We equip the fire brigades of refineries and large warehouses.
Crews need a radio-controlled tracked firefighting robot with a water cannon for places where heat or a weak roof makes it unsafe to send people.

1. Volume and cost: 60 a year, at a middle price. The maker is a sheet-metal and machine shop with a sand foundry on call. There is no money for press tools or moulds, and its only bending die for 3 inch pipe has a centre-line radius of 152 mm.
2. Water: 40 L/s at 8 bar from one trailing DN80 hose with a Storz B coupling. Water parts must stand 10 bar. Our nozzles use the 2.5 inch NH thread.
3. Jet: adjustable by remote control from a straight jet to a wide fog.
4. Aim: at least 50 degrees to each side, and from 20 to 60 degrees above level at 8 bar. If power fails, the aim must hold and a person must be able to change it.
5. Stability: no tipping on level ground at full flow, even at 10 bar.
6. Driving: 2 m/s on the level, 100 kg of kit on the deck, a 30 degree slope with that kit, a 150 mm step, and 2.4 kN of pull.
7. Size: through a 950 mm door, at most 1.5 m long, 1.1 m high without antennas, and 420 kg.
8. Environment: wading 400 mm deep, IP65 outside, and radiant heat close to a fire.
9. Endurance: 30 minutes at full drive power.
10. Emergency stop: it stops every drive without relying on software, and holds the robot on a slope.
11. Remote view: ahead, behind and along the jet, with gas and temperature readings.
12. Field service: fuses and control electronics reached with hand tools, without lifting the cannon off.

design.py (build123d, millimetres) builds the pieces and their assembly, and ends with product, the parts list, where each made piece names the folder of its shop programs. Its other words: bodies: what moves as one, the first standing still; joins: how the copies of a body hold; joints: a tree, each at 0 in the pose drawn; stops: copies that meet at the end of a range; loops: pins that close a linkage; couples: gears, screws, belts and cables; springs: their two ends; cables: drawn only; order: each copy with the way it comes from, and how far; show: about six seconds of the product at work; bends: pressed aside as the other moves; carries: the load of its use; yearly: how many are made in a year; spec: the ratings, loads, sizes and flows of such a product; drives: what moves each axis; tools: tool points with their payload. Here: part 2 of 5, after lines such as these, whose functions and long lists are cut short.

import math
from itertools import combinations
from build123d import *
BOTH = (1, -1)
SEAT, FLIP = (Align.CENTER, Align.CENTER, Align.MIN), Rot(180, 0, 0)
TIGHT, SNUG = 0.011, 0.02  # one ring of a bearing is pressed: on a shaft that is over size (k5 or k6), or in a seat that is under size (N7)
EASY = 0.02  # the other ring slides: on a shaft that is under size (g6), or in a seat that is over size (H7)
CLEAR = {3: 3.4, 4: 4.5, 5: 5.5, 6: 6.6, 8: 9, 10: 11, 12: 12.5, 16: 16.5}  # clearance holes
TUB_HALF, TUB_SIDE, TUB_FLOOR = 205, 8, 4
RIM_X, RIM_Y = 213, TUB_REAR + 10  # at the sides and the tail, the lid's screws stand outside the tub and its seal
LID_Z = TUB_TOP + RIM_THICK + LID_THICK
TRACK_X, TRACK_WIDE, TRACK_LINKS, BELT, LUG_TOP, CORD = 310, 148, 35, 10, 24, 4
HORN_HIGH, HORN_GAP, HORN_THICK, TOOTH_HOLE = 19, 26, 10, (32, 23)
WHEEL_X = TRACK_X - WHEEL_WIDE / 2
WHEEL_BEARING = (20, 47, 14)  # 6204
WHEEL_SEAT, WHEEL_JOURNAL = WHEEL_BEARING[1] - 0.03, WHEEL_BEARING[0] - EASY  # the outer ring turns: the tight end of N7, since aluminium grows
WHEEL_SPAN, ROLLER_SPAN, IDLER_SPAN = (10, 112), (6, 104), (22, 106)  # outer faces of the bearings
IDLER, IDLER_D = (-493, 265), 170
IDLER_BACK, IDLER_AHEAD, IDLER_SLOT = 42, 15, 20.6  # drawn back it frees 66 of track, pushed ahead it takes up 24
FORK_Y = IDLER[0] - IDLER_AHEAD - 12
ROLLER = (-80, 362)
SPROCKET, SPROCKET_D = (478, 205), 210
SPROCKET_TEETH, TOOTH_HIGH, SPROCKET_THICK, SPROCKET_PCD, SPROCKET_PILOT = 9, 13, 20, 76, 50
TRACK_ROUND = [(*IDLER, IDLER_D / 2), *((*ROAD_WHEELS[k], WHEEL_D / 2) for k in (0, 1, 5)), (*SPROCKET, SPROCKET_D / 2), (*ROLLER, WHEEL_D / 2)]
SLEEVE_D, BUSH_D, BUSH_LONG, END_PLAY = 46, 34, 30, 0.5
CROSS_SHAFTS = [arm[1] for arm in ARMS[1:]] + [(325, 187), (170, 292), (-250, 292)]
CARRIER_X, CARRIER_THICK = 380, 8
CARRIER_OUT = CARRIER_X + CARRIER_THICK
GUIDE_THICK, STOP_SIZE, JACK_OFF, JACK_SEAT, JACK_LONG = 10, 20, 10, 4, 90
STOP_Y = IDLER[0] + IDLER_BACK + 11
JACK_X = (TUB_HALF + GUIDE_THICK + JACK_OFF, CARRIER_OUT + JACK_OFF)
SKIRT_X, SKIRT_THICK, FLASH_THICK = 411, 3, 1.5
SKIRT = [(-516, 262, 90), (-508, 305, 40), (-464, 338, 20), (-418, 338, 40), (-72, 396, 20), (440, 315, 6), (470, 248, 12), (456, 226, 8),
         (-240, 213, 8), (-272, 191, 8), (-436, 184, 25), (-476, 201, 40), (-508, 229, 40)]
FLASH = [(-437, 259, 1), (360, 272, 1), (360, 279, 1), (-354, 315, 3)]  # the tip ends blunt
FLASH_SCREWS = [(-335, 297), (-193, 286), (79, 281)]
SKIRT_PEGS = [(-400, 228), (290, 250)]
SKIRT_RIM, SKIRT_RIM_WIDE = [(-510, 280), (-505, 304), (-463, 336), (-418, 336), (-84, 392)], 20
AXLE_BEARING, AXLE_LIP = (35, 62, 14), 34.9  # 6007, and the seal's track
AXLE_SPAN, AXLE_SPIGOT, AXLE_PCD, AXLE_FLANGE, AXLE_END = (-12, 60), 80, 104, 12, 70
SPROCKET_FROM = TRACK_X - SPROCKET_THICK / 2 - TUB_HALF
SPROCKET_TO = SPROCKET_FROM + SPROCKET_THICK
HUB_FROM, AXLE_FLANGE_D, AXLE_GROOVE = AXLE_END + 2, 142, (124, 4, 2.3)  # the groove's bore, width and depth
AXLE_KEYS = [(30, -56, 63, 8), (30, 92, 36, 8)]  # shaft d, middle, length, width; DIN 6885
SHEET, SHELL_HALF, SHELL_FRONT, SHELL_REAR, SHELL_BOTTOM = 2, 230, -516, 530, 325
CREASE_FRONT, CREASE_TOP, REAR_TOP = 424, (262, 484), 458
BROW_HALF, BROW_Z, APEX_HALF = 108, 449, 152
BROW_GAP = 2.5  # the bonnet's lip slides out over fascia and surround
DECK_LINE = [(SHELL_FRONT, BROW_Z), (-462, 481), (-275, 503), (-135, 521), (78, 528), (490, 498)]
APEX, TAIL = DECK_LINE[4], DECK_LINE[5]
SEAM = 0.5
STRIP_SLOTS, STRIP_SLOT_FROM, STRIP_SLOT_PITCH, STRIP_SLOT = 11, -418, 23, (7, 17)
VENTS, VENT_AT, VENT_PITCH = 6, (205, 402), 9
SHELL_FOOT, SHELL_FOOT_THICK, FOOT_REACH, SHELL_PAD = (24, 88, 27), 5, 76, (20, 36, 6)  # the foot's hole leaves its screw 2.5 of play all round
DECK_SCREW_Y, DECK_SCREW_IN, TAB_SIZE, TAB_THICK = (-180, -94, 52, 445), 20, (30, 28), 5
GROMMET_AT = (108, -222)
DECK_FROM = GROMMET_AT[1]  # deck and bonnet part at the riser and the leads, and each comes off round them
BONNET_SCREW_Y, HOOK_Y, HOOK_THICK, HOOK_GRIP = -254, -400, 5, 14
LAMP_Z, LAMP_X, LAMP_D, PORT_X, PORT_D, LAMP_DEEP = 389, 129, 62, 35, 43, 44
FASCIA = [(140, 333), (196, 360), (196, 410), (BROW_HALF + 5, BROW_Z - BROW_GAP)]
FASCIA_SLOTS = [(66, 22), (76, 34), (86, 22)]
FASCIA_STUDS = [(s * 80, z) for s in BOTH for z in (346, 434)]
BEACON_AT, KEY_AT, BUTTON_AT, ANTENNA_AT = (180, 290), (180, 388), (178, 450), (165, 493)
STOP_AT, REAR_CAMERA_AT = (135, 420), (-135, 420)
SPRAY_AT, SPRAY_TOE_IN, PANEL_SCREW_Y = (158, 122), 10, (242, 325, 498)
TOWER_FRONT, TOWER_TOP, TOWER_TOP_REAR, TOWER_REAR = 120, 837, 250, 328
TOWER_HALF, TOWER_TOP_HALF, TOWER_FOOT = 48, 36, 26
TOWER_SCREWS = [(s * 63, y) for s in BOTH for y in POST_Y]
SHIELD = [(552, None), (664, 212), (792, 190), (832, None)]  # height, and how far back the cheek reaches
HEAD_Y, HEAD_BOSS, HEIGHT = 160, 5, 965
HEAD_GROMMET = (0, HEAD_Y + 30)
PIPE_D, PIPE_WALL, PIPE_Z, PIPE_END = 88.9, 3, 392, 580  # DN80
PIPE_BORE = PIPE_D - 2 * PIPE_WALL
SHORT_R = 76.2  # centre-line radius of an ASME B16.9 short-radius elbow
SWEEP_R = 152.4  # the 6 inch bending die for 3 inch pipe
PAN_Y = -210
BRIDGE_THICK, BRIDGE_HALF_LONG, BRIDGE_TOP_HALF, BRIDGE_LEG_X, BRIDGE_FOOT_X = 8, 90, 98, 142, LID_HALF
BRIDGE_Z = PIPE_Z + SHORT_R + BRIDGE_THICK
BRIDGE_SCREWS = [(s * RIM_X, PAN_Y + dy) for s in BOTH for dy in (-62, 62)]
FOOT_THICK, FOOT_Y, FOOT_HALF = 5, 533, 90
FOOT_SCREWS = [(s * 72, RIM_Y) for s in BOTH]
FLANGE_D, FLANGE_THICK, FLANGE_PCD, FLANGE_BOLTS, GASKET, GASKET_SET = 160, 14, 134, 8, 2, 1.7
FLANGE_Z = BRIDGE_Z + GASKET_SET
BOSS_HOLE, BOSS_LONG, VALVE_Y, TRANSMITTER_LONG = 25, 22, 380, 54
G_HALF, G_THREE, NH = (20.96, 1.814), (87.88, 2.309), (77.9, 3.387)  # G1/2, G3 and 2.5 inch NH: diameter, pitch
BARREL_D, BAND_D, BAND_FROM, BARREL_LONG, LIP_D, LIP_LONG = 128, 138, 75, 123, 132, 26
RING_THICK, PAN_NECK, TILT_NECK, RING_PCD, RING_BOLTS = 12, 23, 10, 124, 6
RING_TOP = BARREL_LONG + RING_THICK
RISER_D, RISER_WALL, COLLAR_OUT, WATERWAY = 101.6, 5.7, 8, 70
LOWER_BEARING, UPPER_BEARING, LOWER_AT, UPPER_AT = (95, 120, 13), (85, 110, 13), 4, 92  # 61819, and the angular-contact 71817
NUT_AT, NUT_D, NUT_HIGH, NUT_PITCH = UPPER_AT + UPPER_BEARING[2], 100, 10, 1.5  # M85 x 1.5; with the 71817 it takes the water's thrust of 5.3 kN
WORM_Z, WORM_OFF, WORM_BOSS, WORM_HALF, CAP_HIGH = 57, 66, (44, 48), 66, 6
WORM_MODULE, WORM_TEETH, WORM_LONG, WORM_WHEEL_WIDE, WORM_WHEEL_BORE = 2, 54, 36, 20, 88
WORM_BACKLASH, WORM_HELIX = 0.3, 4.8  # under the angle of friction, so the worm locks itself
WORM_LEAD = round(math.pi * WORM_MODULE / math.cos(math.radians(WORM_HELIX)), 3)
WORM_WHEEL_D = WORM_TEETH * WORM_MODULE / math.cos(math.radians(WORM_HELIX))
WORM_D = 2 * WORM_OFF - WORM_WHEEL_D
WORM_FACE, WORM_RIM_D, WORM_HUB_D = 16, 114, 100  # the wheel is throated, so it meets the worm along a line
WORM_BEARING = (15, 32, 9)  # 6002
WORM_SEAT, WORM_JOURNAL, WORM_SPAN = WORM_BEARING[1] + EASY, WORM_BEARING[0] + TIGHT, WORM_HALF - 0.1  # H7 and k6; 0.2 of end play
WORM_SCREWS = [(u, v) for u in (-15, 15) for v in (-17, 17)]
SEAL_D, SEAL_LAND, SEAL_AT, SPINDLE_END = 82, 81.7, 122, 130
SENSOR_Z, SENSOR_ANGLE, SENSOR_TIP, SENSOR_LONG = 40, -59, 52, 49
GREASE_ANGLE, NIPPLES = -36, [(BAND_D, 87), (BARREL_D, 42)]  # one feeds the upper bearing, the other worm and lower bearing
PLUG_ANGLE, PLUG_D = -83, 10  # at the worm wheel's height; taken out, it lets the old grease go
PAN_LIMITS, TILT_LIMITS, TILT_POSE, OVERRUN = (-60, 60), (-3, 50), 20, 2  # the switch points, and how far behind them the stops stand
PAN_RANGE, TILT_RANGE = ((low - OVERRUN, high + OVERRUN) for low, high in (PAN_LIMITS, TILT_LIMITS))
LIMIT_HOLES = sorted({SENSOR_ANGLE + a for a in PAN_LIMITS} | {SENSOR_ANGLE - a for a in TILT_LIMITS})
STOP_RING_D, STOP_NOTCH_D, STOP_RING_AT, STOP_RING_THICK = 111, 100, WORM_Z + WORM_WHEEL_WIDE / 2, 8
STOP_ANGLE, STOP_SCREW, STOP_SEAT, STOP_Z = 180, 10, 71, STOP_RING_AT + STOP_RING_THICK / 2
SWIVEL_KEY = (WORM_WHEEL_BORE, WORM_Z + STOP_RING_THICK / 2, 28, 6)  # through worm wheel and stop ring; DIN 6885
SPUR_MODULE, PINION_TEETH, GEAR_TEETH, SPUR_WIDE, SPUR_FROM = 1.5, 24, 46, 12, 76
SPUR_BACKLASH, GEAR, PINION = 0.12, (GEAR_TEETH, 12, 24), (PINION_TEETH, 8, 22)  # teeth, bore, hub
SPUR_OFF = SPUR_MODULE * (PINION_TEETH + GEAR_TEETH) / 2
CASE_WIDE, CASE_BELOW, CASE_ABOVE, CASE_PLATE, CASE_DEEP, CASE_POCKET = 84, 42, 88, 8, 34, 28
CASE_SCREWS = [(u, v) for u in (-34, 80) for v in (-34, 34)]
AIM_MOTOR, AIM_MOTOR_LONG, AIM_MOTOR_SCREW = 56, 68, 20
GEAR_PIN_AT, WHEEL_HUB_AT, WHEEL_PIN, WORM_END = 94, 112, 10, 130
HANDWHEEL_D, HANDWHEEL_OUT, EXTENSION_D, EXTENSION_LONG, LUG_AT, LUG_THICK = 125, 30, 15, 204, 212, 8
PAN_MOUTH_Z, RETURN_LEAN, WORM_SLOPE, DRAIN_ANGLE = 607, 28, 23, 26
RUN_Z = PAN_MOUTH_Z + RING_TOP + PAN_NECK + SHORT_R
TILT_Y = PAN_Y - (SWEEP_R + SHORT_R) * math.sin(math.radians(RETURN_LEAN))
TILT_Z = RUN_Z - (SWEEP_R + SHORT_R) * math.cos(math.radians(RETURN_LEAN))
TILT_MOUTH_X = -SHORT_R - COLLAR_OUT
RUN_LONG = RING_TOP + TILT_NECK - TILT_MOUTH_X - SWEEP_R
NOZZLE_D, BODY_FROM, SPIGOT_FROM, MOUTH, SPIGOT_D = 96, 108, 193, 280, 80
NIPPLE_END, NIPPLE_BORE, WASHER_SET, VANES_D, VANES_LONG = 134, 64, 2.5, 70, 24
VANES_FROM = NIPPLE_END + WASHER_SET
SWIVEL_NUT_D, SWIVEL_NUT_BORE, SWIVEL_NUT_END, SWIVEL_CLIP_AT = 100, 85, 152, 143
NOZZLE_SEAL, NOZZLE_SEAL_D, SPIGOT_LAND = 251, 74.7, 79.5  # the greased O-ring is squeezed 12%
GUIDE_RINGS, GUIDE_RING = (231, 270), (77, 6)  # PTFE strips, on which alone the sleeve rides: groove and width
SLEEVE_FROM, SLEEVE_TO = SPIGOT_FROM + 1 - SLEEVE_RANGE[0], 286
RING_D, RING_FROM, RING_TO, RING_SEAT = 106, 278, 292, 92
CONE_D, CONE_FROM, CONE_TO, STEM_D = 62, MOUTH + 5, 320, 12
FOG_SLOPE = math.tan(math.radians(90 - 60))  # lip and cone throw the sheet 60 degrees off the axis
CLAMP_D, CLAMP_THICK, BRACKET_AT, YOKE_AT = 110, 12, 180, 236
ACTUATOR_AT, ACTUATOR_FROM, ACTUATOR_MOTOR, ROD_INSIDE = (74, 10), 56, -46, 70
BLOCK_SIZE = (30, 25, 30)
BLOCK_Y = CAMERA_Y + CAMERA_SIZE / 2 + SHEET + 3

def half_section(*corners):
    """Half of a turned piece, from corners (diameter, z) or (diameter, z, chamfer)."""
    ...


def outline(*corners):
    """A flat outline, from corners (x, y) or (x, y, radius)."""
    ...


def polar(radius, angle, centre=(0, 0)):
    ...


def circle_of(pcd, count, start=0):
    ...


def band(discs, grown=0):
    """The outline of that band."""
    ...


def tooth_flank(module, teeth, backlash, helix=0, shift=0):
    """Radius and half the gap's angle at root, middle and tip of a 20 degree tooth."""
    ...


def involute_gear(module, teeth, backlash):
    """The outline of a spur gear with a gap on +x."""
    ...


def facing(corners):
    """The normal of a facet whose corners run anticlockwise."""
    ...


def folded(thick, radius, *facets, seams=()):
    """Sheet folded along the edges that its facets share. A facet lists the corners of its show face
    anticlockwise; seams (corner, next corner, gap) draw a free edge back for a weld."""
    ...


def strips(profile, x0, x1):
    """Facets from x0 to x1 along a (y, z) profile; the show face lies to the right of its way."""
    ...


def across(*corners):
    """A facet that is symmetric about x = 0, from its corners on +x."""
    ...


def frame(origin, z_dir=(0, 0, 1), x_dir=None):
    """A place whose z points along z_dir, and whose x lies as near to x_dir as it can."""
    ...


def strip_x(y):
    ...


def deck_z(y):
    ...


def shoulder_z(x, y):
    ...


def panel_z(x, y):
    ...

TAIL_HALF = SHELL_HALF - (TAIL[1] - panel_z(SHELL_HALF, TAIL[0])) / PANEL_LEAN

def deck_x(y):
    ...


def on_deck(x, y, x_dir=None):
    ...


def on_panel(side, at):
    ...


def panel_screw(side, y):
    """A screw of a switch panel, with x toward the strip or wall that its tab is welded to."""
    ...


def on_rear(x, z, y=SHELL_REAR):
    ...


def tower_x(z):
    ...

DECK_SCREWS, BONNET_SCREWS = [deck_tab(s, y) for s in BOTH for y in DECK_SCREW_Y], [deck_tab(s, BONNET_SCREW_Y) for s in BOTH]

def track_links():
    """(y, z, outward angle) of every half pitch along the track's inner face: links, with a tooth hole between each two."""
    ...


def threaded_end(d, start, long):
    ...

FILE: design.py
def make_idler_axle():
    d, wide, (first, last) = WHEEL_JOURNAL, WHEEL_BEARING[2], IDLER_SPAN
    start, end = TUB_HALF + END_PLAY - WHEEL_X, JACK_X[1] + JACK_OFF - WHEEL_X
    with BuildPart() as axle:
        revolve(half_section((0, start), (d, start, 1), (d, first - 1.3), (19, first - 1.3), (19, first), (d, first), (d, first + wide), (26, first + wide),
                             (26, last - wide), (d, last - wide), (d, end, 1), (0, end)), Axis.Z)
        with Locations(*[frame((0, 0, x - WHEEL_X), (1, 0, 0)) for x in JACK_X]):
            Hole(8 / 2, d)
    return axle.part


def spacer(d, bore, long):
    with BuildPart() as tube:
        revolve(half_section((bore, 0, 0.3), (d, 0, 0.5), (d, long, 0.5), (bore, long, 0.3)), Axis.Z)
    return tube.part


def make_idler_spacer():
    return spacer(28, 20.5, CARRIER_X - WHEEL_X - IDLER_SPAN[1] - END_PLAY)


def make_skirt_spacer():
    return spacer(22, CLEAR[5], SKIRT_X - CARRIER_OUT)


def make_skirt_peg():
    with BuildPart() as peg:
        revolve(half_section((0, -CARRIER_THICK), (10, -CARRIER_THICK, 1), (10, 0), (18, 0, 0.5), (18, SKIRT_X - CARRIER_OUT, 0.5), (0, SKIRT_X - CARRIER_OUT)), Axis.Z)
    return peg.part


def idler_fork():
    """The slot in which the idler's axle slides, open to the front."""
    with BuildSketch() as sketch:
        with Locations(IDLER):
            SlotCenterToCenter(2 * IDLER_BACK, IDLER_SLOT)
    return sketch.sketch


def make_idler_guide():
    rear, low, high = STOP_Y + STOP_SIZE + 6, IDLER[1] - 28, IDLER[1] + 28
    with BuildPart() as guide:
        extrude(outline((FORK_Y, low, 6), (rear, low, 3), (rear, high, 3), (FORK_Y, high, 6)), GUIDE_THICK)
        extrude(idler_fork(), GUIDE_THICK, mode=Mode.SUBTRACT)
    return guide.part


def make_jack_stop():
    with BuildPart() as stop:
        Box(STOP_SIZE, STOP_SIZE, STOP_SIZE, align=(Align.MIN, Align.CENTER, Align.MIN))
        with Locations(frame((0, 0, JACK_OFF), (-1, 0, 0))):  # the jack bolt's tip sits here, so that the axle can't roll it off
            Hole(CLEAR[8] / 2, JACK_SEAT)
    return stop.part


def make_carrier_plate():
    def lobe(at):
        return [(at[0] - 58, 212, 10), (at[0] - 14, at[1] - 24, 14), (at[0] + 14, at[1] - 24, 14), (at[0] + 52, 212, 10)]

    with BuildPart() as plate:
        with BuildSketch():
            add(outline((FORK_Y, 290, 20), (FORK_Y, 235, 30), (-450, 205, 30), *[corner for at in CROSS_SHAFTS[:4] for corner in lobe(at)], (350, 290, 20),
                        (-20, 350, 20), (ROLLER[0] + 16, ROLLER[1] + 24, 20), (ROLLER[0] - 16, ROLLER[1] + 24, 20), (-140, 350, 20), (-460, 330, 30)))
            add(idler_fork(), mode=Mode.SUBTRACT)
        extrude(amount=CARRIER_THICK)
        with Locations(*CROSS_SHAFTS, ROLLER):
            Hole(17.5 / 2)
        with Locations(*FLASH_SCREWS):
            Hole(5 / 2)
        with Locations(*SKIRT_PEGS):
            Hole(CLEAR[10] / 2)
    return plate.part


def make_skirt():
    with BuildPart() as skirt:
        extrude(outline(*SKIRT), SKIRT_THICK)
        with Locations(*FLASH_SCREWS):
            Hole(CLEAR[5] / 2)
    return skirt.part


def make_skirt_rim():  # it ends above the idler's axle, which slides past it
    with BuildPart() as rim:
        add(folded(SHEET, 6, *strips(SKIRT_RIM[::-1], 0, SKIRT_RIM_WIDE)))
    return rim.part


def make_skirt_flash():
    with BuildPart() as flash:
        extrude(outline(*FLASH), FLASH_THICK)
        with Locations(*FLASH_SCREWS):
            Hole(CLEAR[5] / 2)
    return flash.part


def make_track():
    def taper(base, top):
        """A lug between two rectangles (height, half length, inner edge, outer edge)."""
        return Solid.make_loft([Wire.make_polygon([(h, -a, z0), (h, a, z0), (h, a, z1), (h, -a, z1)]) for h, a, z0, z1 in (base, top)], ruled=True)

    half = TRACK_WIDE / 2
    lug = taper((4, 17, 12, half - 0.5), (LUG_TOP, 7, 14, half - 11)).fuse(taper((3.5, 25, 10, 36), (LUG_TOP, 17, 13, 28))).clean()
    horn = taper((3, 13, HORN_GAP / 2, HORN_GAP / 2 + HORN_THICK), (-HORN_HIGH, 4, HORN_GAP / 2 + 2, HORN_GAP / 2 + HORN_THICK - 2))
    stations = [Pos(y, z) * Rot(0, 0, angle) for y, z, angle in track_links()]
    with BuildPart() as track:
        extrude(band(TRACK_ROUND, BELT), half, both=True)
        extrude(band(TRACK_ROUND), half, both=True, mode=Mode.SUBTRACT)
        add([link * flip * shape for link in stations[::2] for flip in (Rot(0, 0, 0), Rot(180, 0, 0)) for shape in (lug, horn)])
        with Locations(*stations[1::2]):
            Box(3 * BELT, *TOOTH_HOLE, mode=Mode.SUBTRACT)
        split(bisect_by=Plane.ZX, keep=Keep.TOP)  # the lugs flatten where they meet the ground
    return track.part


# ======================================================================== final drive
def make_sprocket():
    root, pitch = SPROCKET_D / 2, 360 / SPROCKET_TEETH
    with BuildPart() as sprocket:
        with BuildSketch():
            Circle(root)
            with PolarLocations(0, SPROCKET_TEETH):
                add(outline((root - 8, -15.5), (root + TOOTH_HIGH, -6, 4), (root + TOOTH_HIGH, 6, 4), (root - 8, 15.5)))
            with Locations(*circle_of(150, SPROCKET_TEETH, pitch / 2)):
                Circle(15, mode=Mode.SUBTRACT)
        extrude(amount=SPROCKET_THICK)
        Hole((SPROCKET_PILOT + 0.3) / 2)
        with Locations(*circle_of(SPROCKET_PCD, 6)):
            Hole(CLEAR[8] / 2)
    return sprocket.part


def key_depths(wide):
    """DIN 6885: height of the key, depth in the shaft, depth in the hub."""
    return {6: (6, 3.5, 2.8), 8: (7, 4, 3.3)}[wide]


def keyseat(d, middle, long, wide):
    """The sketch of a keyseat on +x, at its floor."""
    with BuildSketch(Plane((d / 2 - key_depths(wide)[1], 0, middle), x_dir=(0, 0, 1), z_dir=(1, 0, 0))) as sketch:
        SlotOverall(long, wide)
    return sketch.sketch


def keyway(d, wide):
    """The sketch of a hub's keyway on +x."""
    with BuildSketch() as sketch:
        Rectangle(d / 2 + key_depths(wide)[2], wide, align=(Align.MIN, Align.CENTER))
    return sketch.sketch


def make_sprocket_hub():
    bore, end = AXLE_KEYS[1][0], SPROCKET_TO + 2
    with BuildPart() as hub:
        revolve(half_section((bore, HUB_FROM, 0.3), (60, HUB_FROM, 1), (60, SPROCKET_FROM - 12),
                             (100, SPROCKET_FROM - 12, 1), (100, SPROCKET_FROM, 0.5), (SPROCKET_PILOT, SPROCKET_FROM), (SPROCKET_PILOT, end, 1), (bore, end, 0.5)), Axis.Z)
        extrude(keyway(bore, AXLE_KEYS[1][3]), end, mode=Mode.SUBTRACT)
        with Locations(*circle_of(SPROCKET_PCD, 6)):
            Hole(8 / 2)
    return hub.part


def make_end_washer():
    return spacer(48, CLEAR[12], 6)


def make_drive_shaft():
    (inner, *_), (outer, *_), (start, end) = *AXLE_KEYS, AXLE_SPAN
    d, wide = AXLE_BEARING[0] + TIGHT, AXLE_BEARING[2]
    with BuildPart() as shaft:
        revolve(half_section((0, -100), (inner - 0.02, -100, 1), (inner - 0.02, start - 5), (42, start - 5, 0.5), (42, start, 0.5), (d, start), (d, start + wide + 1),
                             (d - 0.6, start + wide + 2), (d - 0.6, end - wide - 2), (d, end - wide - 1), (d, end - 1), (AXLE_LIP, end), (33, end), (33, end + 1.6),
                             (AXLE_LIP, end + 1.6), (AXLE_LIP, HUB_FROM, 0.3), (outer - 0.02, HUB_FROM), (outer - 0.02, SPROCKET_TO, 1), (0, SPROCKET_TO)), Axis.Z)
        for key in AXLE_KEYS:
            extrude(keyseat(*key), 10, mode=Mode.SUBTRACT)
        with Locations((0, 0, SPROCKET_TO)):
            Hole(12 / 2, 32)
    return shaft.part


def axle_housing_section():
    (start, end), seat, wide, d = AXLE_SPAN, AXLE_BEARING[1] + EASY, AXLE_BEARING[2], AXLE_SPIGOT - 0.1
    return half_section((seat, start, 0.5), (d, start, 1), (d, 0), (AXLE_FLANGE_D, 0, 0.5), (AXLE_FLANGE_D, AXLE_FLANGE, 1), (80, AXLE_FLANGE), (80, AXLE_END, 1),
                        (seat, AXLE_END, 0.5), (seat, end - wide), (55, end - wide), (55, start + wide), (seat, start + wide))


def make_axle_housing():
    bore, wide, deep = AXLE_GROOVE
    with BuildPart() as housing:
        revolve(axle_housing_section(), Axis.Z)
        with BuildSketch():  # the O-ring runs outside the screws, whose heads have bonded seals
            Circle(bore / 2 + wide)
            Circle(bore / 2, mode=Mode.SUBTRACT)
        extrude(amount=deep, mode=Mode.SUBTRACT)
        with Locations(*circle_of(AXLE_PCD, 4, 45)):
            Hole(10.5 / 2)
    return housing.part


# ======================================================================== shell
def make_left_side():
    front, top = (SHELL_HALF, SHELL_FRONT, CREASE_FRONT), (SHELL_HALF, *CREASE_TOP)
    apex, brow = (APEX_HALF, APEX[0], shoulder_z(APEX_HALF, APEX[0])), (BROW_HALF, SHELL_FRONT, BROW_Z)
    rear = (SHELL_HALF, SHELL_REAR, REAR_TOP)
    wall = [(SHELL_HALF, SHELL_FRONT, SHELL_BOTTOM), (SHELL_HALF, SHELL_REAR, SHELL_BOTTOM), rear, top, front]
    with BuildPart() as side:
        add(folded(SHEET, 2, wall, [front, top, apex, brow], seams=[(rear, top, SHEET), (top, apex, SEAM), (apex, brow, SEAM), (brow, front, 0.01)]))
        with BuildSketch(Plane.YZ.offset(SHELL_HALF)):
            with Locations(*[(VENT_AT[0], VENT_AT[1] + k * VENT_PITCH) for k in range(VENTS)]):
                SlotOverall(34, 4, rotation=12)
        extrude(amount=-SHEET, mode=Mode.SUBTRACT)
    return side.part


def make_right_side():
    return mirror(make_left_side(), Plane.YZ)


def make_left_strip():
    def foot(x, y):
        return x, y, shoulder_z(x, y) - 5

    def crest(y, under=SHEET + 0.05):
        return strip_x(y), y, deck_z(y) - under

    nose_y, end_x = SHELL_FRONT + 8, SHELL_HALF - 4
    end_y = APEX[0] + (CREASE_TOP[0] - APEX[0]) * (end_x - APEX_HALF) / (SHELL_HALF - APEX_HALF)
    low, high = foot(APEX_HALF, APEX[0]), crest(APEX[0], 2.15)
    flank = [foot(strip_x(nose_y), nose_y), low, high, crest(DECK_LINE[3][0]), crest(DECK_LINE[2][0]), crest(DECK_LINE[1][0], 2.4), crest(nose_y, 2.4)]
    flare = [low, foot(end_x, end_y), (end_x, end_y, panel_z(end_x, end_y) - 2.15), high]
    slots = [STRIP_SLOT_FROM + k * STRIP_SLOT_PITCH for k in range(STRIP_SLOTS)]
    with BuildPart() as strip:
        add(folded(SHEET, 2, flank, flare))
        with BuildSketch(*[Plane((strip_x(y), y, (deck_z(y) + shoulder_z(strip_x(y), y)) / 2 - 1), x_dir=(0, 0, 1), z_dir=facing(flank)) for y in slots]):
            SlotOverall(STRIP_SLOT[1], STRIP_SLOT[0])
        extrude(amount=-SHEET, mode=Mode.SUBTRACT)
    return strip.part


def make_right_strip():
    return mirror(make_left_strip(), Plane.YZ)


def deck_facets(line):
    return [across((deck_x(y0), y0, z0), (deck_x(y1), y1, z1)) for (y0, z0), (y1, z1) in zip(line, line[1:])]


def make_bonnet():
    facets = deck_facets([*DECK_LINE[:3], (DECK_FROM, deck_z(DECK_FROM))])
    with BuildPart() as bonnet:
        add(folded(SHEET, 2, *facets, seams=[(facets[0][3], facets[0][0], SEAM)]))
        for places, d in (([on_deck(0, PAN_Y)], RISER_D + 4), ([on_deck(*GROMMET_AT)], 26), (BONNET_SCREWS, CLEAR[5])):
            with Locations(*places):
                Hole(d / 2, 2 * SHEET)
    return bonnet.part


def make_bonnet_hook():  # it slides under a tab, so that the nose shows no screws
    heel, tongue, foot = -HOOK_GRIP - 3, -TAB_THICK - 0.2, -TAB_THICK - 8
    with BuildPart() as hook:
        extrude(outline((heel - 15, 0), (heel - 15, foot, 5), (0, foot, 1), (0, tongue - 2), (-6, tongue), (heel, tongue, 1), (heel, 0)), HOOK_THICK)
    return hook.part


def make_shell_pad():  # seal-welded to the lid, which closes its tapped hole
    with BuildPart() as pad:
        with BuildSketch():
            RectangleRounded(*SHELL_PAD[:2], 4)
        extrude(amount=SHELL_PAD[2])
        Hole(6 / 2)
    return pad.part


def make_shell_foot():
    wide, long, high = SHELL_FOOT
    with BuildPart() as foot:
        add(folded(SHELL_FOOT_THICK, 5, *strips([(-FOOT_REACH, high), (-FOOT_REACH, 0), (long - FOOT_REACH, 0)], -wide / 2, wide / 2)))
        Hole(CLEAR[10] / 2, SHELL_FOOT_THICK)
    return foot.part


def make_deck():
    facets = deck_facets([(DECK_FROM, deck_z(DECK_FROM)), *DECK_LINE[3:]])
    a, b, c, d = facets[-1]
    with BuildPart() as deck:
        add(folded(SHEET, 2, *facets, seams=[(facets[0][3], facets[0][0], SEAM), (a, b, SEAM), (b, c, 1), (c, d, SEAM)]))
        for places, d in (([on_deck(0, PAN_Y)], RISER_D + 4), ([on_deck(*GROMMET_AT), on_deck(*HEAD_GROMMET)], 26), (DECK_SCREWS, CLEAR[5]),
                          ([on_deck(*at) for at in TOWER_SCREWS], CLEAR[6])):
            with Locations(*places):
                Hole(d / 2, 2 * SHEET)
    return deck.part


def make_deck_tab():
    with BuildPart() as tab:
        edge = DECK_SCREW_IN - SHEET - 0.2
        extrude(outline((edge, -TAB_SIZE[1] / 2), (edge, TAB_SIZE[1] / 2), (edge - TAB_SIZE[0], TAB_SIZE[1] / 2, 8), (edge - TAB_SIZE[0], -TAB_SIZE[1] / 2, 8)), TAB_THICK)
        Hole(5 / 2)
    return tab.part


def switch_panel(holes):
    apex, top, rear, tail = (APEX_HALF, *APEX), (SHELL_HALF, *CREASE_TOP), (SHELL_HALF, SHELL_REAR, REAR_TOP), (TAIL_HALF, *TAIL)
    with BuildPart() as panel:
        add(folded(SHEET, 2, [apex, top, rear, tail], seams=[(rear, tail, 0.7), (tail, apex, 0.3)]))
        for at, d in (*holes, (SPRAY_AT, 8.5)):
            with Locations(on_panel(1, at)):
                Hole(d / 2, 2 * SHEET)
        with Locations(*[panel_screw(1, y) for y in PANEL_SCREW_Y]):
            Hole(CLEAR[5] / 2, 2 * SHEET)
    return panel.part


def make_left_panel():
    return switch_panel([(BEACON_AT, CLEAR[16]), (KEY_AT, CLEAR[16]), (BUTTON_AT, CLEAR[12]), (ANTENNA_AT, CLEAR[12])])


def make_right_panel():
    return mirror(switch_panel([(BEACON_AT, CLEAR[16]), (ANTENNA_AT, CLEAR[12])]), Plane.YZ)


def make_rear_plate():
    half, bottom = SHELL_HALF - SHEET, LID_Z + 1
    knee = [(s * half, SHELL_REAR, REAR_TOP) for s in BOTH]
    tail = [(s * (TAIL_HALF - SHEET), *TAIL) for s in BOTH]
    with BuildPart() as plate:
        add(folded(SHEET, 2, [(half, SHELL_REAR, bottom), (-half, SHELL_REAR, bottom), knee[1], knee[0]], [knee[0], knee[1], tail[1], tail[0]],
                   seams=[(knee[1], tail[1], 0.1), (tail[1], tail[0], 0.8), (tail[0], knee[0], 0.1)]))
        with BuildSketch(Plane.XZ.offset(-SHELL_REAR)):
            with Locations((0, PIPE_Z - 50)):
                SlotCenterToCenter(100, PIPE_D + 3, rotation=90)
        extrude(amount=SHEET, mode=Mode.SUBTRACT)
        for at, d in ((STOP_AT, CLEAR[16]), (REAR_CAMERA_AT, CLEAR[12])):
            with Locations(on_rear(*at)):
                Hole(d / 2, SHEET)
    return plate.part


def lamp_holes():
    with BuildSketch() as sketch:
        for x, d in ((LAMP_X, LAMP_D + 4), (PORT_X, PORT_D + 3)):
            with Locations((x, LAMP_Z), (-x, LAMP_Z)):
                Circle(d / 2)
    return sketch.sketch


def symmetric(corners, radius):
    return outline(*[(x, z, radius) for x, z in corners], *[(-x, z, radius) for x, z in corners[::-1]])


def make_surround():
    with BuildPart() as surround:
        extrude(symmetric([(SHELL_HALF, SHELL_BOTTOM), (SHELL_HALF, CREASE_FRONT), (BROW_HALF, BROW_Z)], 2), SHEET)
        split(bisect_by=Plane.ZX.offset(BROW_Z - BROW_GAP), keep=Keep.BOTTOM)
        extrude(lamp_holes(), SHEET, mode=Mode.SUBTRACT)
        with Locations(*FASCIA_STUDS):
            Hole(CLEAR[4] / 2)
    return surround.part


def make_fascia():
    with BuildPart() as fascia:
        with BuildSketch():
            add(symmetric(FASCIA, 5))
            add(lamp_holes(), mode=Mode.SUBTRACT)
            for x, high in FASCIA_SLOTS:
                with Locations((x, LAMP_Z), (-x, LAMP_Z)):
                    SlotOverall(high, 5, rotation=90, mode=Mode.SUBTRACT)
        extrude(amount=SHEET)
    return fascia.part


def make_lamp_carrier():
    half = LAMP_X + LAMP_D / 2 + 14
    with BuildPart() as carrier:
        add(folded(SHEET, 2, *strips([(half, 0), (half, LAMP_DEEP + SHEET), (-half, LAMP_DEEP + SHEET), (-half, 0)], -22, 22)))
        with Locations(*[(0, s * x, LAMP_DEEP) for s in BOTH for x in (LAMP_X, PORT_X)]):
            Hole(CLEAR[12] / 2, SHEET)
    return carrier.part


def tower_edge(y, z):
    return tower_x(z) - SHEET - 0.1, y, z

def make_tower_front():
    line = [tower_edge(TOWER_FRONT, deck_z(TOWER_FRONT) + 0.3), tower_edge(TOWER_FRONT, TOWER_TOP), tower_edge(TOWER_TOP_REAR - SHEET, TOWER_TOP)]
    with BuildPart() as front:
        add(folded(SHEET, 3, *[across(a, b) for a, b in zip(line, line[1:])]))
        with Locations((0, HEAD_Y, TOWER_TOP)):
            Hole(26.3 / 2, SHEET)
    return front.part


def make_tower_back():
    with BuildPart() as back:
        add(folded(SHEET, 3, across(tower_edge(TOWER_TOP_REAR, TOWER_TOP), tower_edge(TOWER_REAR, deck_z(TOWER_REAR) + 0.8))))
    return back.part


def make_tower_left():
    def wall(y, z):
        return tower_x(z), y, z

    front = TOWER_FRONT + SHEET
    toe, start, end, heel = (wall(y, deck_z(y) + SHEET + 0.01) for y in (front, front + 3, TOWER_REAR - 4, TOWER_REAR))
    foot = [end, start, *((TOWER_HALF + TOWER_FOOT, *corner[1:]) for corner in (start, end))]
    with BuildPart() as side:
        add(folded(SHEET, 2, [toe, start, end, heel, wall(TOWER_TOP_REAR, TOWER_TOP), wall(front, TOWER_TOP)], foot))
        with Locations(*[on_deck(*at) for at in TOWER_SCREWS[:2]]):
            Hole(CLEAR[5] / 2, 2 * SHEET)
    return side.part


def make_tower_right():
    return mirror(make_tower_left(), Plane.YZ)


def make_tower_shield():
    face = TOWER_FRONT - SHEET

    def cheek(z, y=None):
        return tower_x(z) + SHEET + 0.05, y or face, z

    low, level, high = cheek(SHIELD[0][0]), cheek(SHIELD[2][0]), cheek(SHIELD[3][0])
    left = [level, low, cheek(SHIELD[0][0], face + 12), cheek(*SHIELD[1]), cheek(*SHIELD[2])]
    with BuildPart() as shield:
        add(folded(SHEET, 2, across(low, level, high), left, [(-x, y, z) for x, y, z in left[::-1]]))
    return shield.part


def make_head_boss():
    with BuildPart() as boss:
        revolve(half_section((16, -8), (26, -8, 1), (26, 0), (48, 0), (48, HEAD_BOSS, 1), (16, HEAD_BOSS)), Axis.Z)
    return boss.part


# ======================================================================== feed pipe
def pipe(d, wall, long):
    with BuildPart() as tube:
        Cylinder(d / 2, long, align=SEAT)
        Hole(d / 2 - wall)
    return tube.part


def make_feed_pipe():
    start = PAN_Y + SHORT_R
    with BuildPart() as tube:
        add(pipe(PIPE_D, PIPE_WALL, PIPE_END - start))
        with Locations(*[frame((s * PIPE_D / 2, 0, VALVE_Y - start), (s, 0, 0)) for s in BOTH]):
            Hole(BOSS_HOLE / 2, 12)
    return tube.part


def make_hose_nipple():  # G3 thread for the hose coupling
    with BuildPart() as nipple:
        revolve(half_section((PIPE_BORE, 0), (PIPE_D, 0, 1), (PIPE_D, 22), (84, 22), (84, 27), (G_THREE[0], 27), (G_THREE[0], 50, 1.5), (76, 50), (76, 18)), Axis.Z)
    return nipple.part


def make_pipe_boss():  # G1/2 thread
    with BuildPart() as boss:
        revolve(half_section((G_HALF[0], -6), (BOSS_HOLE - 0.3, -6, 0.5), (BOSS_HOLE - 0.3, 0), (38, 0), (31, BOSS_LONG, 1), (G_HALF[0], BOSS_LONG)), Axis.Z)
    return boss.part


def make_bridge():
    high = BRIDGE_Z - LID_Z
    half = [(BRIDGE_FOOT_X, BRIDGE_THICK), (BRIDGE_LEG_X, BRIDGE_THICK), (BRIDGE_TOP_HALF, high)]
    with BuildPart() as bridge:
        add(folded(BRIDGE_THICK, 12, *strips(half + [(-y, z) for y, z in half[::-1]], -BRIDGE_HALF_LONG, BRIDGE_HALF_LONG)))
        with Locations((0, 0, high)):
            Hole(PIPE_BORE / 2, BRIDGE_THICK)
            with Locations(*circle_of(FLANGE_PCD, FLANGE_BOLTS, 22.5)):
                Hole(8 / 2, BRIDGE_THICK)
        with Locations(*[(y - PAN_Y, x, BRIDGE_THICK) for x, y in BRIDGE_SCREWS]):
            Hole(CLEAR[8] / 2, BRIDGE_THICK)
    return bridge.part


def make_pipe_foot():
    with BuildPart() as foot:
        add(folded(FOOT_THICK, 5, *strips([(FOOT_Y, REAR_TOP - 6), (FOOT_Y, LID_Z), (RIM_Y + 10, LID_Z)], -FOOT_HALF, FOOT_HALF)))
        with Locations(on_rear(0, PIPE_Z, FOOT_Y)):
            Hole((PIPE_D + 0.3) / 2, FOOT_THICK)
        with Locations(*[(*at, LID_Z) for at in FOOT_SCREWS]):
            Hole(CLEAR[8] / 2, FOOT_THICK)
    return foot.part


def make_flange_gasket():
    with BuildPart() as gasket:
        Cylinder(FLANGE_D / 2, GASKET, align=SEAT)
        Hole(86 / 2)
        with Locations(*circle_of(FLANGE_PCD, FLANGE_BOLTS, 22.5)):
            Hole(CLEAR[8] / 2)
    return gasket.part


def make_riser_flange():
    with BuildPart() as flange:
        revolve(half_section((PIPE_BORE, 0), (FLANGE_D, 0, 1), (FLANGE_D, FLANGE_THICK, 1), (RISER_D + 0.4, FLANGE_THICK, 0.5), (RISER_D + 0.4, FLANGE_THICK - 4),
                             (PIPE_BORE, FLANGE_THICK - 4)), Axis.Z)
        with Locations(*circle_of(FLANGE_PCD, FLANGE_BOLTS, 22.5)):
            Hole(CLEAR[8] / 2)
    return flange.part


def make_riser():
    return pipe(RISER_D, RISER_WALL, PAN_MOUTH_Z - COLLAR_OUT - FLANGE_Z - FLANGE_THICK + 4)


# ======================================================================== swivels
def radial(angle, radius, z):
    return frame((*polar(radius, angle), z), (*polar(1, angle), 0), (0, 0, 1))


def clip_groove(d, z):
    return [(d, z), (round(d) - 2.4, z), (round(d) - 2.4, z + 2.15), (d, z + 2.15)]


def spindle_section(stock=0):
    """With stock on its seats and without its grooves, it is the blank that is welded."""
    lower, seat, upper, land = (d + 2 * stock for d in (LOWER_BEARING[0] + TIGHT, WORM_WHEEL_BORE - 0.1, UPPER_BEARING[0] - EASY, SEAL_LAND))
    seat_to, nut_to = LOWER_AT + LOWER_BEARING[2] + 2, NUT_AT + NUT_HIGH + 1
    gear_from, clip, free = WORM_Z - WORM_WHEEL_WIDE / 2 + stock, STOP_RING_AT + STOP_RING_THICK, UPPER_AT - 0.5 + stock  # the nut, not a shoulder, sets the 71817
    waist = lower if stock else LOWER_BEARING[0] - 1
    head = [(upper, nut_to + 1), (land, nut_to + 1)] if stock else [
        (upper, NUT_AT - 0.5), (82.6, NUT_AT - 0.5), (82.6, NUT_AT + 2.5), (upper, NUT_AT + 2.5), (upper, nut_to, 1), (land, nut_to),
        (land, SEAL_AT), (SEAL_D - 4.8, SEAL_AT), (SEAL_D - 4.8, SEAL_AT + 4), (land, SEAL_AT + 4)]
    return half_section((PIPE_BORE, -COLLAR_OUT), (RISER_D, -COLLAR_OUT, 1), (RISER_D, LOWER_AT + stock), (lower, LOWER_AT + stock), (lower, seat_to),
                        (waist, seat_to + 2), (waist, gear_from), (seat, gear_from), *([] if stock else clip_groove(seat, clip)), (seat, free, 0.3), (upper, free),
                        *head, (land, SPINDLE_END, 1), (WATERWAY, SPINDLE_END, 2), (WATERWAY, 12))


def make_spindle():
    with BuildPart() as spindle:
        revolve(spindle_section(), Axis.Z)
        extrude(keyseat(*SWIVEL_KEY), 10, mode=Mode.SUBTRACT)
        with Locations(*[radial(angle, (LOWER_BEARING[0] - 1) / 2, SENSOR_Z) for angle in LIMIT_HOLES]):
            Hole(4 / 2, 8.5)
    return spindle.part


def make_spindle_nut():
    bore = UPPER_BEARING[0]
    with BuildPart() as nut:
        revolve(half_section((bore, 0), (93, 0), (93, 1), (NUT_D, 1, 0.5), (NUT_D, NUT_HIGH, 0.5), (bore, NUT_HIGH)), Axis.Z)
        with Locations(Pos(0, 0, NUT_HIGH)), Locations(*circle_of(92.5, 2)):  # for the pin spanner
            Hole(3 / 2, 5)
    return nut.part


def stop_ring(first, last):
    """Keyed to the spindle; the housing's stop screw runs in its notch, from one angle to the other."""
    a, b = polar(STOP_SCREW / 2, first - 90), polar(STOP_SCREW / 2, last + 90)
    with BuildPart() as ring:
        with BuildSketch():
            Circle(STOP_RING_D / 2)
            add(outline(a, polar(STOP_RING_D, first, a), polar(2 * STOP_RING_D, (first + last) / 2), polar(STOP_RING_D, last, b), b), mode=Mode.SUBTRACT)
            Circle(STOP_NOTCH_D / 2)
            Circle((WORM_WHEEL_BORE + 0.2) / 2, mode=Mode.SUBTRACT)
            add(offset(keyway(WORM_WHEEL_BORE, SWIVEL_KEY[3]), 0.1, kind=Kind.INTERSECTION, mode=Mode.PRIVATE), mode=Mode.SUBTRACT)
        extrude(amount=STOP_RING_THICK)
    return ring.part


def make_pan_stop():
    return stop_ring(*[STOP_ANGLE + a for a in PAN_RANGE])


def make_tilt_stop():
    return stop_ring(*[STOP_ANGLE - a for a in TILT_RANGE[::-1]])


def barrel_skin(stock=0):
    """The swivel housing as cast, with stock on the faces that are machined."""
    with BuildPart() as skin:
        Cylinder(BARREL_D / 2, BARREL_LONG, rotation=(0, 0, -90), align=SEAT)
        for way in BOTH:
            with BuildSketch(Plane.YZ, mode=Mode.PRIVATE) as root:
                with Locations((WORM_OFF, WORM_Z)):
                    RectangleRounded(WORM_BOSS[0] + 3, WORM_BOSS[1] + 3, 7)
            extrude(root.sketch, WORM_HALF + stock, dir=(way, 0, 0), taper=1.3)
        fillet([edge for edge in skin.edges() if (edge @ 0.5).Y > 20 and 1 < (edge @ 0.5).Z < BARREL_LONG - 1
                and all(abs(math.hypot((edge @ u).X, (edge @ u).Y) - BARREL_D / 2) < 0.01 for u in (0, 0.5, 1))], 2.5)
        revolve(half_section((0, -stock), (LIP_D, -stock), (LIP_D, LIP_LONG), (BARREL_D - 4, LIP_LONG + 6), (BARREL_D - 10, BAND_FROM - 5), (BAND_D, BAND_FROM + 5),
                             (BAND_D, BARREL_LONG + stock), (0, BARREL_LONG + stock)), Axis.Z)
        with BuildSketch(Plane(radial(STOP_ANGLE, STOP_SEAT - 13, STOP_Z))):  # the stop screw's boss
            Circle(25 / 2)
        extrude(amount=13 + stock, taper=4)
        fillet(skin.edges(Select.NEW), 2)
    return skin.part


def worm_place(way):
    """On the worm's axis, with z toward the handwheel and x toward the motor."""
    return frame((0, WORM_OFF, WORM_Z), (way, 0, 0), (0, 1, 0))


def barrel_section(inner=False):
    """The housing's bore, with the wall round it, or else with the room inside it."""
    lower, upper, wide, d = LOWER_BEARING[1] + EASY, UPPER_BEARING[1] - SNUG, LOWER_BEARING[2], 0 if inner else BAND_D
    return half_section((d, 0), (lower + 1, 0), (lower, 0.5), (lower, LOWER_AT + wide), (115, LOWER_AT + wide), (115, UPPER_AT - 10), (104, UPPER_AT - 8), (104, UPPER_AT),
                        (upper, UPPER_AT), (upper, BARREL_LONG - 0.5), (upper + 1, BARREL_LONG), (d, BARREL_LONG))


def make_swivel_housing():
    with BuildPart() as housing:
        add(barrel_skin())
        revolve(barrel_section(inner=True), Axis.Z, mode=Mode.SUBTRACT)
        with Locations(worm_place(1)):
            Cylinder(WORM_SEAT / 2, 2 * WORM_HALF, mode=Mode.SUBTRACT)
        with Locations(*[worm_place(way) * Pos(0, 0, WORM_HALF) for way in BOTH]), Locations(*WORM_SCREWS):
            Hole(5 / 2, 16)
        with Locations((0, 0, BARREL_LONG)), Locations(*circle_of(RING_PCD, RING_BOLTS)):
            Hole(6 / 2, 18)
        with Locations(radial(SENSOR_ANGLE, BARREL_D / 2, SENSOR_Z)):
            Hole(12 / 2, 12)
        with Locations(*[radial(GREASE_ANGLE, d / 2, z) for d, z in NIPPLES]):
            Hole(6 / 2, 19)
        with Locations(radial(PLUG_ANGLE, BARREL_D / 2, WORM_Z)):
            Hole(PLUG_D / 2, 12)
        with Locations(radial(STOP_ANGLE, STOP_SEAT, STOP_Z)):
            Hole(STOP_SCREW / 2, 16)
    return housing.part


def ring_section(neck, stock=0):
    """With stock on flange, spigot and seal bore, it is the blank that is welded."""
    foot, spigot, seal, face = NUT_AT - stock, UPPER_BEARING[1] - 0.1 + 2 * stock, SEAL_D - 2 * stock, BARREL_LONG - stock
    roof = NUT_AT + NUT_HIGH + 2
    return half_section((NUT_D + 2, foot), (spigot, foot, 0.5 + 2 * stock), (spigot, face), (BAND_D, face), (BAND_D, RING_TOP, 2), (PIPE_D, RING_TOP), (PIPE_D, RING_TOP + neck, 1),
                        (PIPE_BORE, RING_TOP + neck), (PIPE_BORE, RING_TOP + 1.8), (seal, RING_TOP - 4 * stock), (seal, roof + 2.4 + 3 * stock), (SEAL_D + 1.6, roof), (NUT_D + 2, roof))


def swivel_ring(neck):
    with BuildPart() as ring:
        revolve(ring_section(neck), Axis.Z)
        with Locations(*circle_of(RING_PCD, RING_BOLTS)):
            Hole(CLEAR[6] / 2)
    return ring.part


def make_top_ring():
    return swivel_ring(PAN_NECK)


def make_tilt_ring():
    return swivel_ring(TILT_NECK)


def throat_shift(z):
    """How far the teeth rise round the worm, at z from the wheel's middle."""
    return math.hypot(WORM_D / 2, z) - WORM_D / 2


def worm_wheel_section():
    a, b = (WORM_WHEEL_WIDE - WORM_FACE) / 2, (WORM_WHEEL_WIDE + WORM_FACE) / 2
    return half_section((WORM_WHEEL_BORE, 0, 0.3), (WORM_HUB_D, 0), (WORM_HUB_D, a), (WORM_RIM_D, a), (WORM_RIM_D, b), (WORM_HUB_D, b),
                        (WORM_HUB_D, WORM_WHEEL_WIDE), (WORM_WHEEL_BORE, WORM_WHEEL_WIDE, 0.3))


def tooth_gap(z):
    """The section of the gap on +y, at z from the wheel's middle."""
    flank = tooth_flank(WORM_MODULE, WORM_TEETH, WORM_BACKLASH, WORM_HELIX, throat_shift(z))
    middle = 90 + math.degrees(z * math.tan(math.radians(WORM_HELIX)) / (WORM_WHEEL_D / 2))
    left, right = ([polar(r, middle + way * half) for r, half in flank] for way in BOTH)
    with BuildSketch(Plane.XY.offset(WORM_WHEEL_WIDE / 2 + z)) as sketch:
        with BuildLine():
            ThreePointArc(*right)
            Polyline(right[2], polar(3, middle - 20, right[2]), polar(3, middle + 20, left[2]), left[2])
            ThreePointArc(*left[::-1])
            Line(left[0], right[0])
        make_face()
    return sketch.sketch


def make_worm_wheel():  # hobbed radially with a copy of the worm; at 68 N m its flanks bear 360 MPa
    gap = loft([tooth_gap(k * (WORM_FACE + 1) / 6) for k in range(-3, 4)])
    with BuildPart() as wheel:
        revolve(worm_wheel_section(), Axis.Z)
        with Locations((0, 0, WORM_WHEEL_WIDE / 2)):
            Torus(WORM_OFF, WORM_D / 2 - WORM_MODULE, mode=Mode.SUBTRACT)
        with PolarLocations(0, WORM_TEETH):
            add(gap, mode=Mode.SUBTRACT)
        extrude(keyway(WORM_WHEEL_BORE, SWIVEL_KEY[3]), WORM_WHEEL_WIDE, mode=Mode.SUBTRACT)
    return wheel.part


WORM_TIP, WORM_ROOT = round(WORM_D + 2 * WORM_MODULE, 1), round(WORM_D - 2.5 * WORM_MODULE, 1)
WORM_GAP = round(WORM_LEAD / 2 - (WORM_D - WORM_ROOT) * math.tan(math.radians(20)), 2)  # width of the groove at its root


def worm_section():
    d, wide = WORM_JOURNAL, WORM_BEARING[2]
    seat, half = WORM_SPAN - wide, WORM_LONG / 2
    return half_section((0, -WORM_HALF), (d, -WORM_HALF, 0.5), (d, -seat), (18, -seat), (18, -half), (WORM_TIP, -half, 2), (WORM_TIP, half, 2), (18, half),
                        (18, seat), (d, seat), (d, SPUR_FROM, 0.3), (11.98, SPUR_FROM), (11.98, GEAR_PIN_AT + 6, 0.5), (9.98, GEAR_PIN_AT + 6),
                        (9.98, WORM_END, 0.5), (0, WORM_END))


def make_worm():
    flare = (WORM_TIP + 1 - WORM_ROOT) / 2 * math.tan(math.radians(20))
    turns = math.ceil(WORM_LONG / 2 / WORM_LEAD) + 1
    with BuildSketch(Plane.XZ) as section:
        Polygon((WORM_ROOT / 2, -WORM_GAP / 2), (WORM_TIP / 2 + 0.5, -WORM_GAP / 2 - flare), (WORM_TIP / 2 + 0.5, WORM_GAP / 2 + flare), (WORM_ROOT / 2, WORM_GAP / 2), align=None)
    groove = sweep(section.sketch, Helix(WORM_LEAD, WORM_LEAD, WORM_ROOT / 2), is_frenet=True)
    with BuildPart() as worm:
        revolve(worm_section(), Axis.Z)
        for k in range(-turns, turns):
            add(Pos(0, 0, k * WORM_LEAD) * groove, mode=Mode.SUBTRACT)
        for z, d in ((GEAR_PIN_AT, 4), (WHEEL_HUB_AT + WHEEL_PIN, 3)):
            with Locations(radial(0, 0, z)):
                Hole(d / 2, 10)
    return worm.part


def make_worm_cap():
    with BuildPart() as cap:
        with BuildSketch():
            RectangleRounded(*WORM_BOSS, 6)
        extrude(amount=CAP_HIGH)
        with Locations((0, 0, 0)):
            Hole(26 / 2, 2)
        with Locations(*WORM_SCREWS):
            Hole(CLEAR[5] / 2)
    return cap.part


def case_outline():
    return outline(*[(u, v * CASE_WIDE / 2, 8) for u, v in ((-CASE_BELOW, -1), (CASE_ABOVE, -1), (CASE_ABOVE, 1), (-CASE_BELOW, 1))])


MOTOR_SCREWS = [(SPUR_OFF + u * AIM_MOTOR_SCREW, v * AIM_MOTOR_SCREW) for u in BOTH for v in BOTH]


def make_gear_plate():
    with BuildPart() as plate:
        extrude(case_outline(), CASE_PLATE)
        with Locations((0, 0), (SPUR_OFF, 0)):
            Hole(26 / 2)
        for places, d in ((WORM_SCREWS, 5), (MOTOR_SCREWS, 4)):
            with Locations(*[(u, v, CASE_PLATE) for u, v in places]):
                CounterSinkHole(CLEAR[d] / 2, 1.12 * d, counter_sink_angle=90)
        with Locations(*CASE_SCREWS):
            Hole(4 / 2)
    return plate.part


def gear_room():
    return band([(0, 0, 38), (SPUR_OFF + 2, 0, 27)])


def make_gear_cover():
    with BuildPart() as cover:
        extrude(case_outline(), CASE_DEEP)
        extrude(gear_room(), CASE_POCKET, mode=Mode.SUBTRACT)
        Hole(19 / 2)
        with Locations(*[(u, v, CASE_DEEP) for u, v in CASE_SCREWS]):
            CounterBoreHole(CLEAR[4] / 2, 8 / 2, 6)
    return cover.part


def gear_section(teeth, bore, hub):
    tip, long = SPUR_MODULE * (teeth + 2), GEAR_PIN_AT + 6 - SPUR_FROM
    return half_section((bore, 0, 0.5), (tip, 0), (tip, SPUR_WIDE), (hub, SPUR_WIDE), (hub, long, 0.5), (bore, long))


def spur_gear(size, turn):
    with BuildPart() as gear:
        revolve(gear_section(*size), Axis.Z)
        extrude(Rot(0, 0, turn) * involute_gear(SPUR_MODULE, size[0], SPUR_BACKLASH), 3 * SPUR_WIDE, mode=Mode.INTERSECT)
    return gear.part


def make_spur_gear():
    with BuildPart() as gear:
        add(spur_gear(GEAR, 0))
        with Locations(radial(0, 0, GEAR_PIN_AT - SPUR_FROM)):
            Hole(4 / 2, 13)
    return gear.part


def make_pinion():
    with BuildPart() as pinion:
        add(spur_gear(PINION, 180 / PINION_TEETH))
        with Locations(radial(0, 11, GEAR_PIN_AT - SPUR_FROM)):
            Hole(4 / 2, 10)
    return pinion.part


def make_extension_shaft():
    end = EXTENSION_LONG + WORM_END - WHEEL_HUB_AT
    with BuildPart() as shaft:
        revolve(half_section((0, 22), (10, 22), (10, 0, 0.3), (EXTENSION_D - 0.08, 0, 0.5), (EXTENSION_D - 0.08, EXTENSION_LONG, 0.5), (9.98, EXTENSION_LONG),
                             (9.98, end, 0.5), (0, end)), Axis.Z)
        with Locations(radial(0, 0, WHEEL_PIN), radial(0, 0, EXTENSION_LONG + WHEEL_PIN)):
            Hole(3 / 2, 10)
    return shaft.part


# the monitor's main places
PAN = Pos(0, PAN_Y, PAN_MOUTH_Z)
TILT = frame((TILT_MOUTH_X, TILT_Y, TILT_Z), (-1, 0, 0), (0, *polar(-1, WORM_SLOPE)))
NOZZLE = frame((0, TILT_Y, TILT_Z), (0, *polar(1, 180 - TILT_POSE)), (1, 0, 0))
LUG = TILT * worm_place(-1) * Pos(0, 0, LUG_AT)


def make_shaft_lug():
    """Its straight edge lies along the gooseneck's top run."""
    up, _, behind = (LUG.inverse() * Pos(0, PAN_Y, RUN_Z)).position
    edge = up - math.sqrt((PIPE_D / 2) ** 2 - behind ** 2) - 0.1
    with BuildPart() as lug:
        extrude(outline((-18, -18, 17), (edge, -10), (edge, 46), (-18, 14, 17)), LUG_THICK)
        Hole(19 / 2)
    return lug.part


def make_sweep_elbow():
    """The gooseneck's top run and its wide bend, in one length of pipe."""
    with BuildPart() as tube:
        add(pipe(PIPE_D, PIPE_WALL, RUN_LONG))
        with Locations((0, 0, RUN_LONG)):
            add(make_elbow(SWEEP_R))
    return tube.part


# ======================================================================== nozzle
def make_outlet_nipple():  # 2.5 inch NH male thread
    with BuildPart() as nipple:
        revolve(half_section((PIPE_BORE, SHORT_R), (PIPE_D, SHORT_R, 1), (PIPE_D, BODY_FROM, 1), (72.5, BODY_FROM), (72.5, BODY_FROM + 7), (NH[0], BODY_FROM + 7),
                             (NH[0], NIPPLE_END, 2), (NIPPLE_BORE, NIPPLE_END), (NIPPLE_BORE, BODY_FROM - 4)), Axis.Z)
    return nipple.part


def make_nozzle_washer():
    return pipe(SWIVEL_NUT_BORE - 1, 10, 3)


def make_swivel_nut():  # 2.5 inch NH female thread; its cone closes the snap ring as it is pushed on
    bore, clip = SWIVEL_NUT_BORE, SWIVEL_CLIP_AT + 2
    with BuildPart() as nut:
        revolve(half_section((NH[0], BODY_FROM), (SWIVEL_NUT_D, BODY_FROM, 2), (SWIVEL_NUT_D, SWIVEL_NUT_END, 1), (bore + 4, SWIVEL_NUT_END), (bore, clip + 2),
                             (bore, clip), (bore + 3, clip), (bore + 3, clip - 2.15), (bore, clip - 2.15), (bore, VANES_FROM - 8), (NH[0], VANES_FROM - 8)), Axis.Z)
        with Locations(*[radial(45 + 90 * k, SWIVEL_NUT_D / 2, BODY_FROM + 10) for k in range(4)]):  # for the hook spanner
            Hole(6 / 2, 6)
    return nut.part


def make_nozzle_body():
    def groove(d, floor, z, wide):
        return [(d, z), (floor, z), (floor, z + wide), (d, z + wide)]

    tail, land, shoulder = SWIVEL_NUT_BORE - 0.15, SPIGOT_LAND, SWIVEL_NUT_END + 0.5
    rear, front = (groove(land, GUIDE_RING[0], z, GUIDE_RING[1] + 0.1) for z in GUIDE_RINGS)
    with BuildPart() as body:
        revolve(half_section((VANES_D, VANES_FROM), (tail, VANES_FROM, 0.5), *groove(tail, tail - 7, SWIVEL_CLIP_AT, 2.15), (tail, shoulder), (NOZZLE_D, shoulder, 1),
                             (NOZZLE_D, SPIGOT_FROM, 0.5), (land, SPIGOT_FROM), *rear, *groove(land, NOZZLE_SEAL_D, NOZZLE_SEAL, 4), *front, (land, MOUTH, 1),
                             (CONE_D, MOUTH), (CONE_D - 5, MOUTH - 2.5 * FOG_SLOPE), (52, MOUTH - 8), (52, MOUTH - 16), (NIPPLE_BORE, MOUTH - 50),
                             (NIPPLE_BORE, VANES_FROM + VANES_LONG), (VANES_D, VANES_FROM + VANES_LONG)), Axis.Z)
    return body.part


def vane_windows():
    with BuildSketch() as sketch:
        Circle(NIPPLE_BORE / 2)
        Circle(9, mode=Mode.SUBTRACT)
        Rectangle(VANES_D, 3, mode=Mode.SUBTRACT)
        Rectangle(3, VANES_D, mode=Mode.SUBTRACT)
        fillet(sketch.vertices(), 4.5)
    return sketch.sketch


def make_straightener():
    with BuildPart() as vanes:
        revolve(half_section((10, 0), (VANES_D - 0.1, 0), (VANES_D - 0.1, VANES_LONG, 0.5), (10, VANES_LONG)), Axis.Z)
        extrude(vane_windows(), VANES_LONG, mode=Mode.SUBTRACT)
    return vanes.part


def make_stem():
    seat = VANES_FROM + VANES_LONG
    with BuildPart() as stem:
        revolve(half_section((0, seat - 22), (10, seat - 22, 1), (10, seat - 3), (7.8, seat - 3), (7.8, seat), (STEM_D + 2, seat), (STEM_D + 2, CONE_FROM, 0.3),
                             (9.95, CONE_FROM), (9.95, CONE_TO - 3, 0.5), *threaded_end(8, CONE_TO - 3, 14)), Axis.Z)
    return stem.part


def make_cone():
    with BuildPart() as cone:
        revolve(half_section((10, CONE_FROM, 0.3), (CONE_D - 12, CONE_FROM), (CONE_D, CONE_FROM + 6 * FOG_SLOPE), (CONE_D, RING_TO + 2), (20, CONE_TO),
                             (10, CONE_TO)), Axis.Z)
    return cone.part


def make_nozzle_sleeve():
    with BuildPart() as sleeve:
        revolve(half_section((SPIGOT_D, SLEEVE_FROM, 1.5), (NOZZLE_D, SLEEVE_FROM, 1), (NOZZLE_D, YOKE_AT + CLAMP_THICK), (100, YOKE_AT + CLAMP_THICK),
                             (100, YOKE_AT + CLAMP_THICK + 5, 1), (NOZZLE_D, YOKE_AT + CLAMP_THICK + 5), (NOZZLE_D, RING_FROM), (RING_SEAT + 0.1, RING_FROM),
                             (RING_SEAT + 0.1, SLEEVE_TO, 0.5), (SPIGOT_D, SLEEVE_TO, 1)), Axis.Z)
    return sleeve.part


def make_front_ring():
    with BuildPart() as ring:
        revolve(half_section((RING_SEAT, RING_FROM, 0.5), (RING_D, RING_FROM, 1.5), (RING_D, RING_TO, 2), (88, RING_TO), (82, SLEEVE_TO + 0.5), (RING_SEAT, SLEEVE_TO + 0.5)), Axis.Z)
    return ring.part


CLAMP_SCREW = frame((-CLAMP_D / 2 - 8, -15, CLAMP_THICK / 2), (0, -1, 0))


def clamp_outline(ear, foot):
    """A slit collar for the barrel, with an ear for the actuator."""
    with BuildSketch() as sketch:
        Circle(CLAMP_D / 2)
        add(band([(*polar(26, 8), 26), (*ACTUATOR_AT, ear)]))
        with Locations((-CLAMP_D / 2 - 2, 0)):
            RectangleRounded(24, 30, 2)
        if foot:
            with Locations((0, BLOCK_Y + 20)):
                RectangleRounded(BLOCK_SIZE[0], 36, 4)
        fillet([v for v in sketch.vertices() if abs(math.hypot(v.X, v.Y) - CLAMP_D / 2) < 0.01 and abs(v.Y) > 1], 4.5)
        Circle((NOZZLE_D + 0.2) / 2, mode=Mode.SUBTRACT)
        Rectangle(CLAMP_D, 4, align=(Align.MAX, Align.CENTER), mode=Mode.SUBTRACT)
    return sketch.sketch


def slit_collar(ear, hole, foot=False):
    with BuildPart() as collar:
        extrude(clamp_outline(ear, foot), CLAMP_THICK)
        with Locations(ACTUATOR_AT):
            Hole(hole / 2)
        with Locations(CLAMP_SCREW):
            Hole(CLEAR[5] / 2, 14)
            Hole(5 / 2, 31)
    return collar.part


BLOCK_SCREWS = [(s * 8, BLOCK_Y + 16) for s in BOTH]
HOOD_SCREWS = [(0, BRACKET_AT - z) for z in (8, 22)]


def make_actuator_bracket():
    with BuildPart() as bracket:
        add(slit_collar(20, 20.5, foot=True))
        with Locations(*BLOCK_SCREWS):
            Hole(CLEAR[5] / 2)
    return bracket.part


def make_sleeve_yoke():
    return slit_collar(13, CLEAR[8])
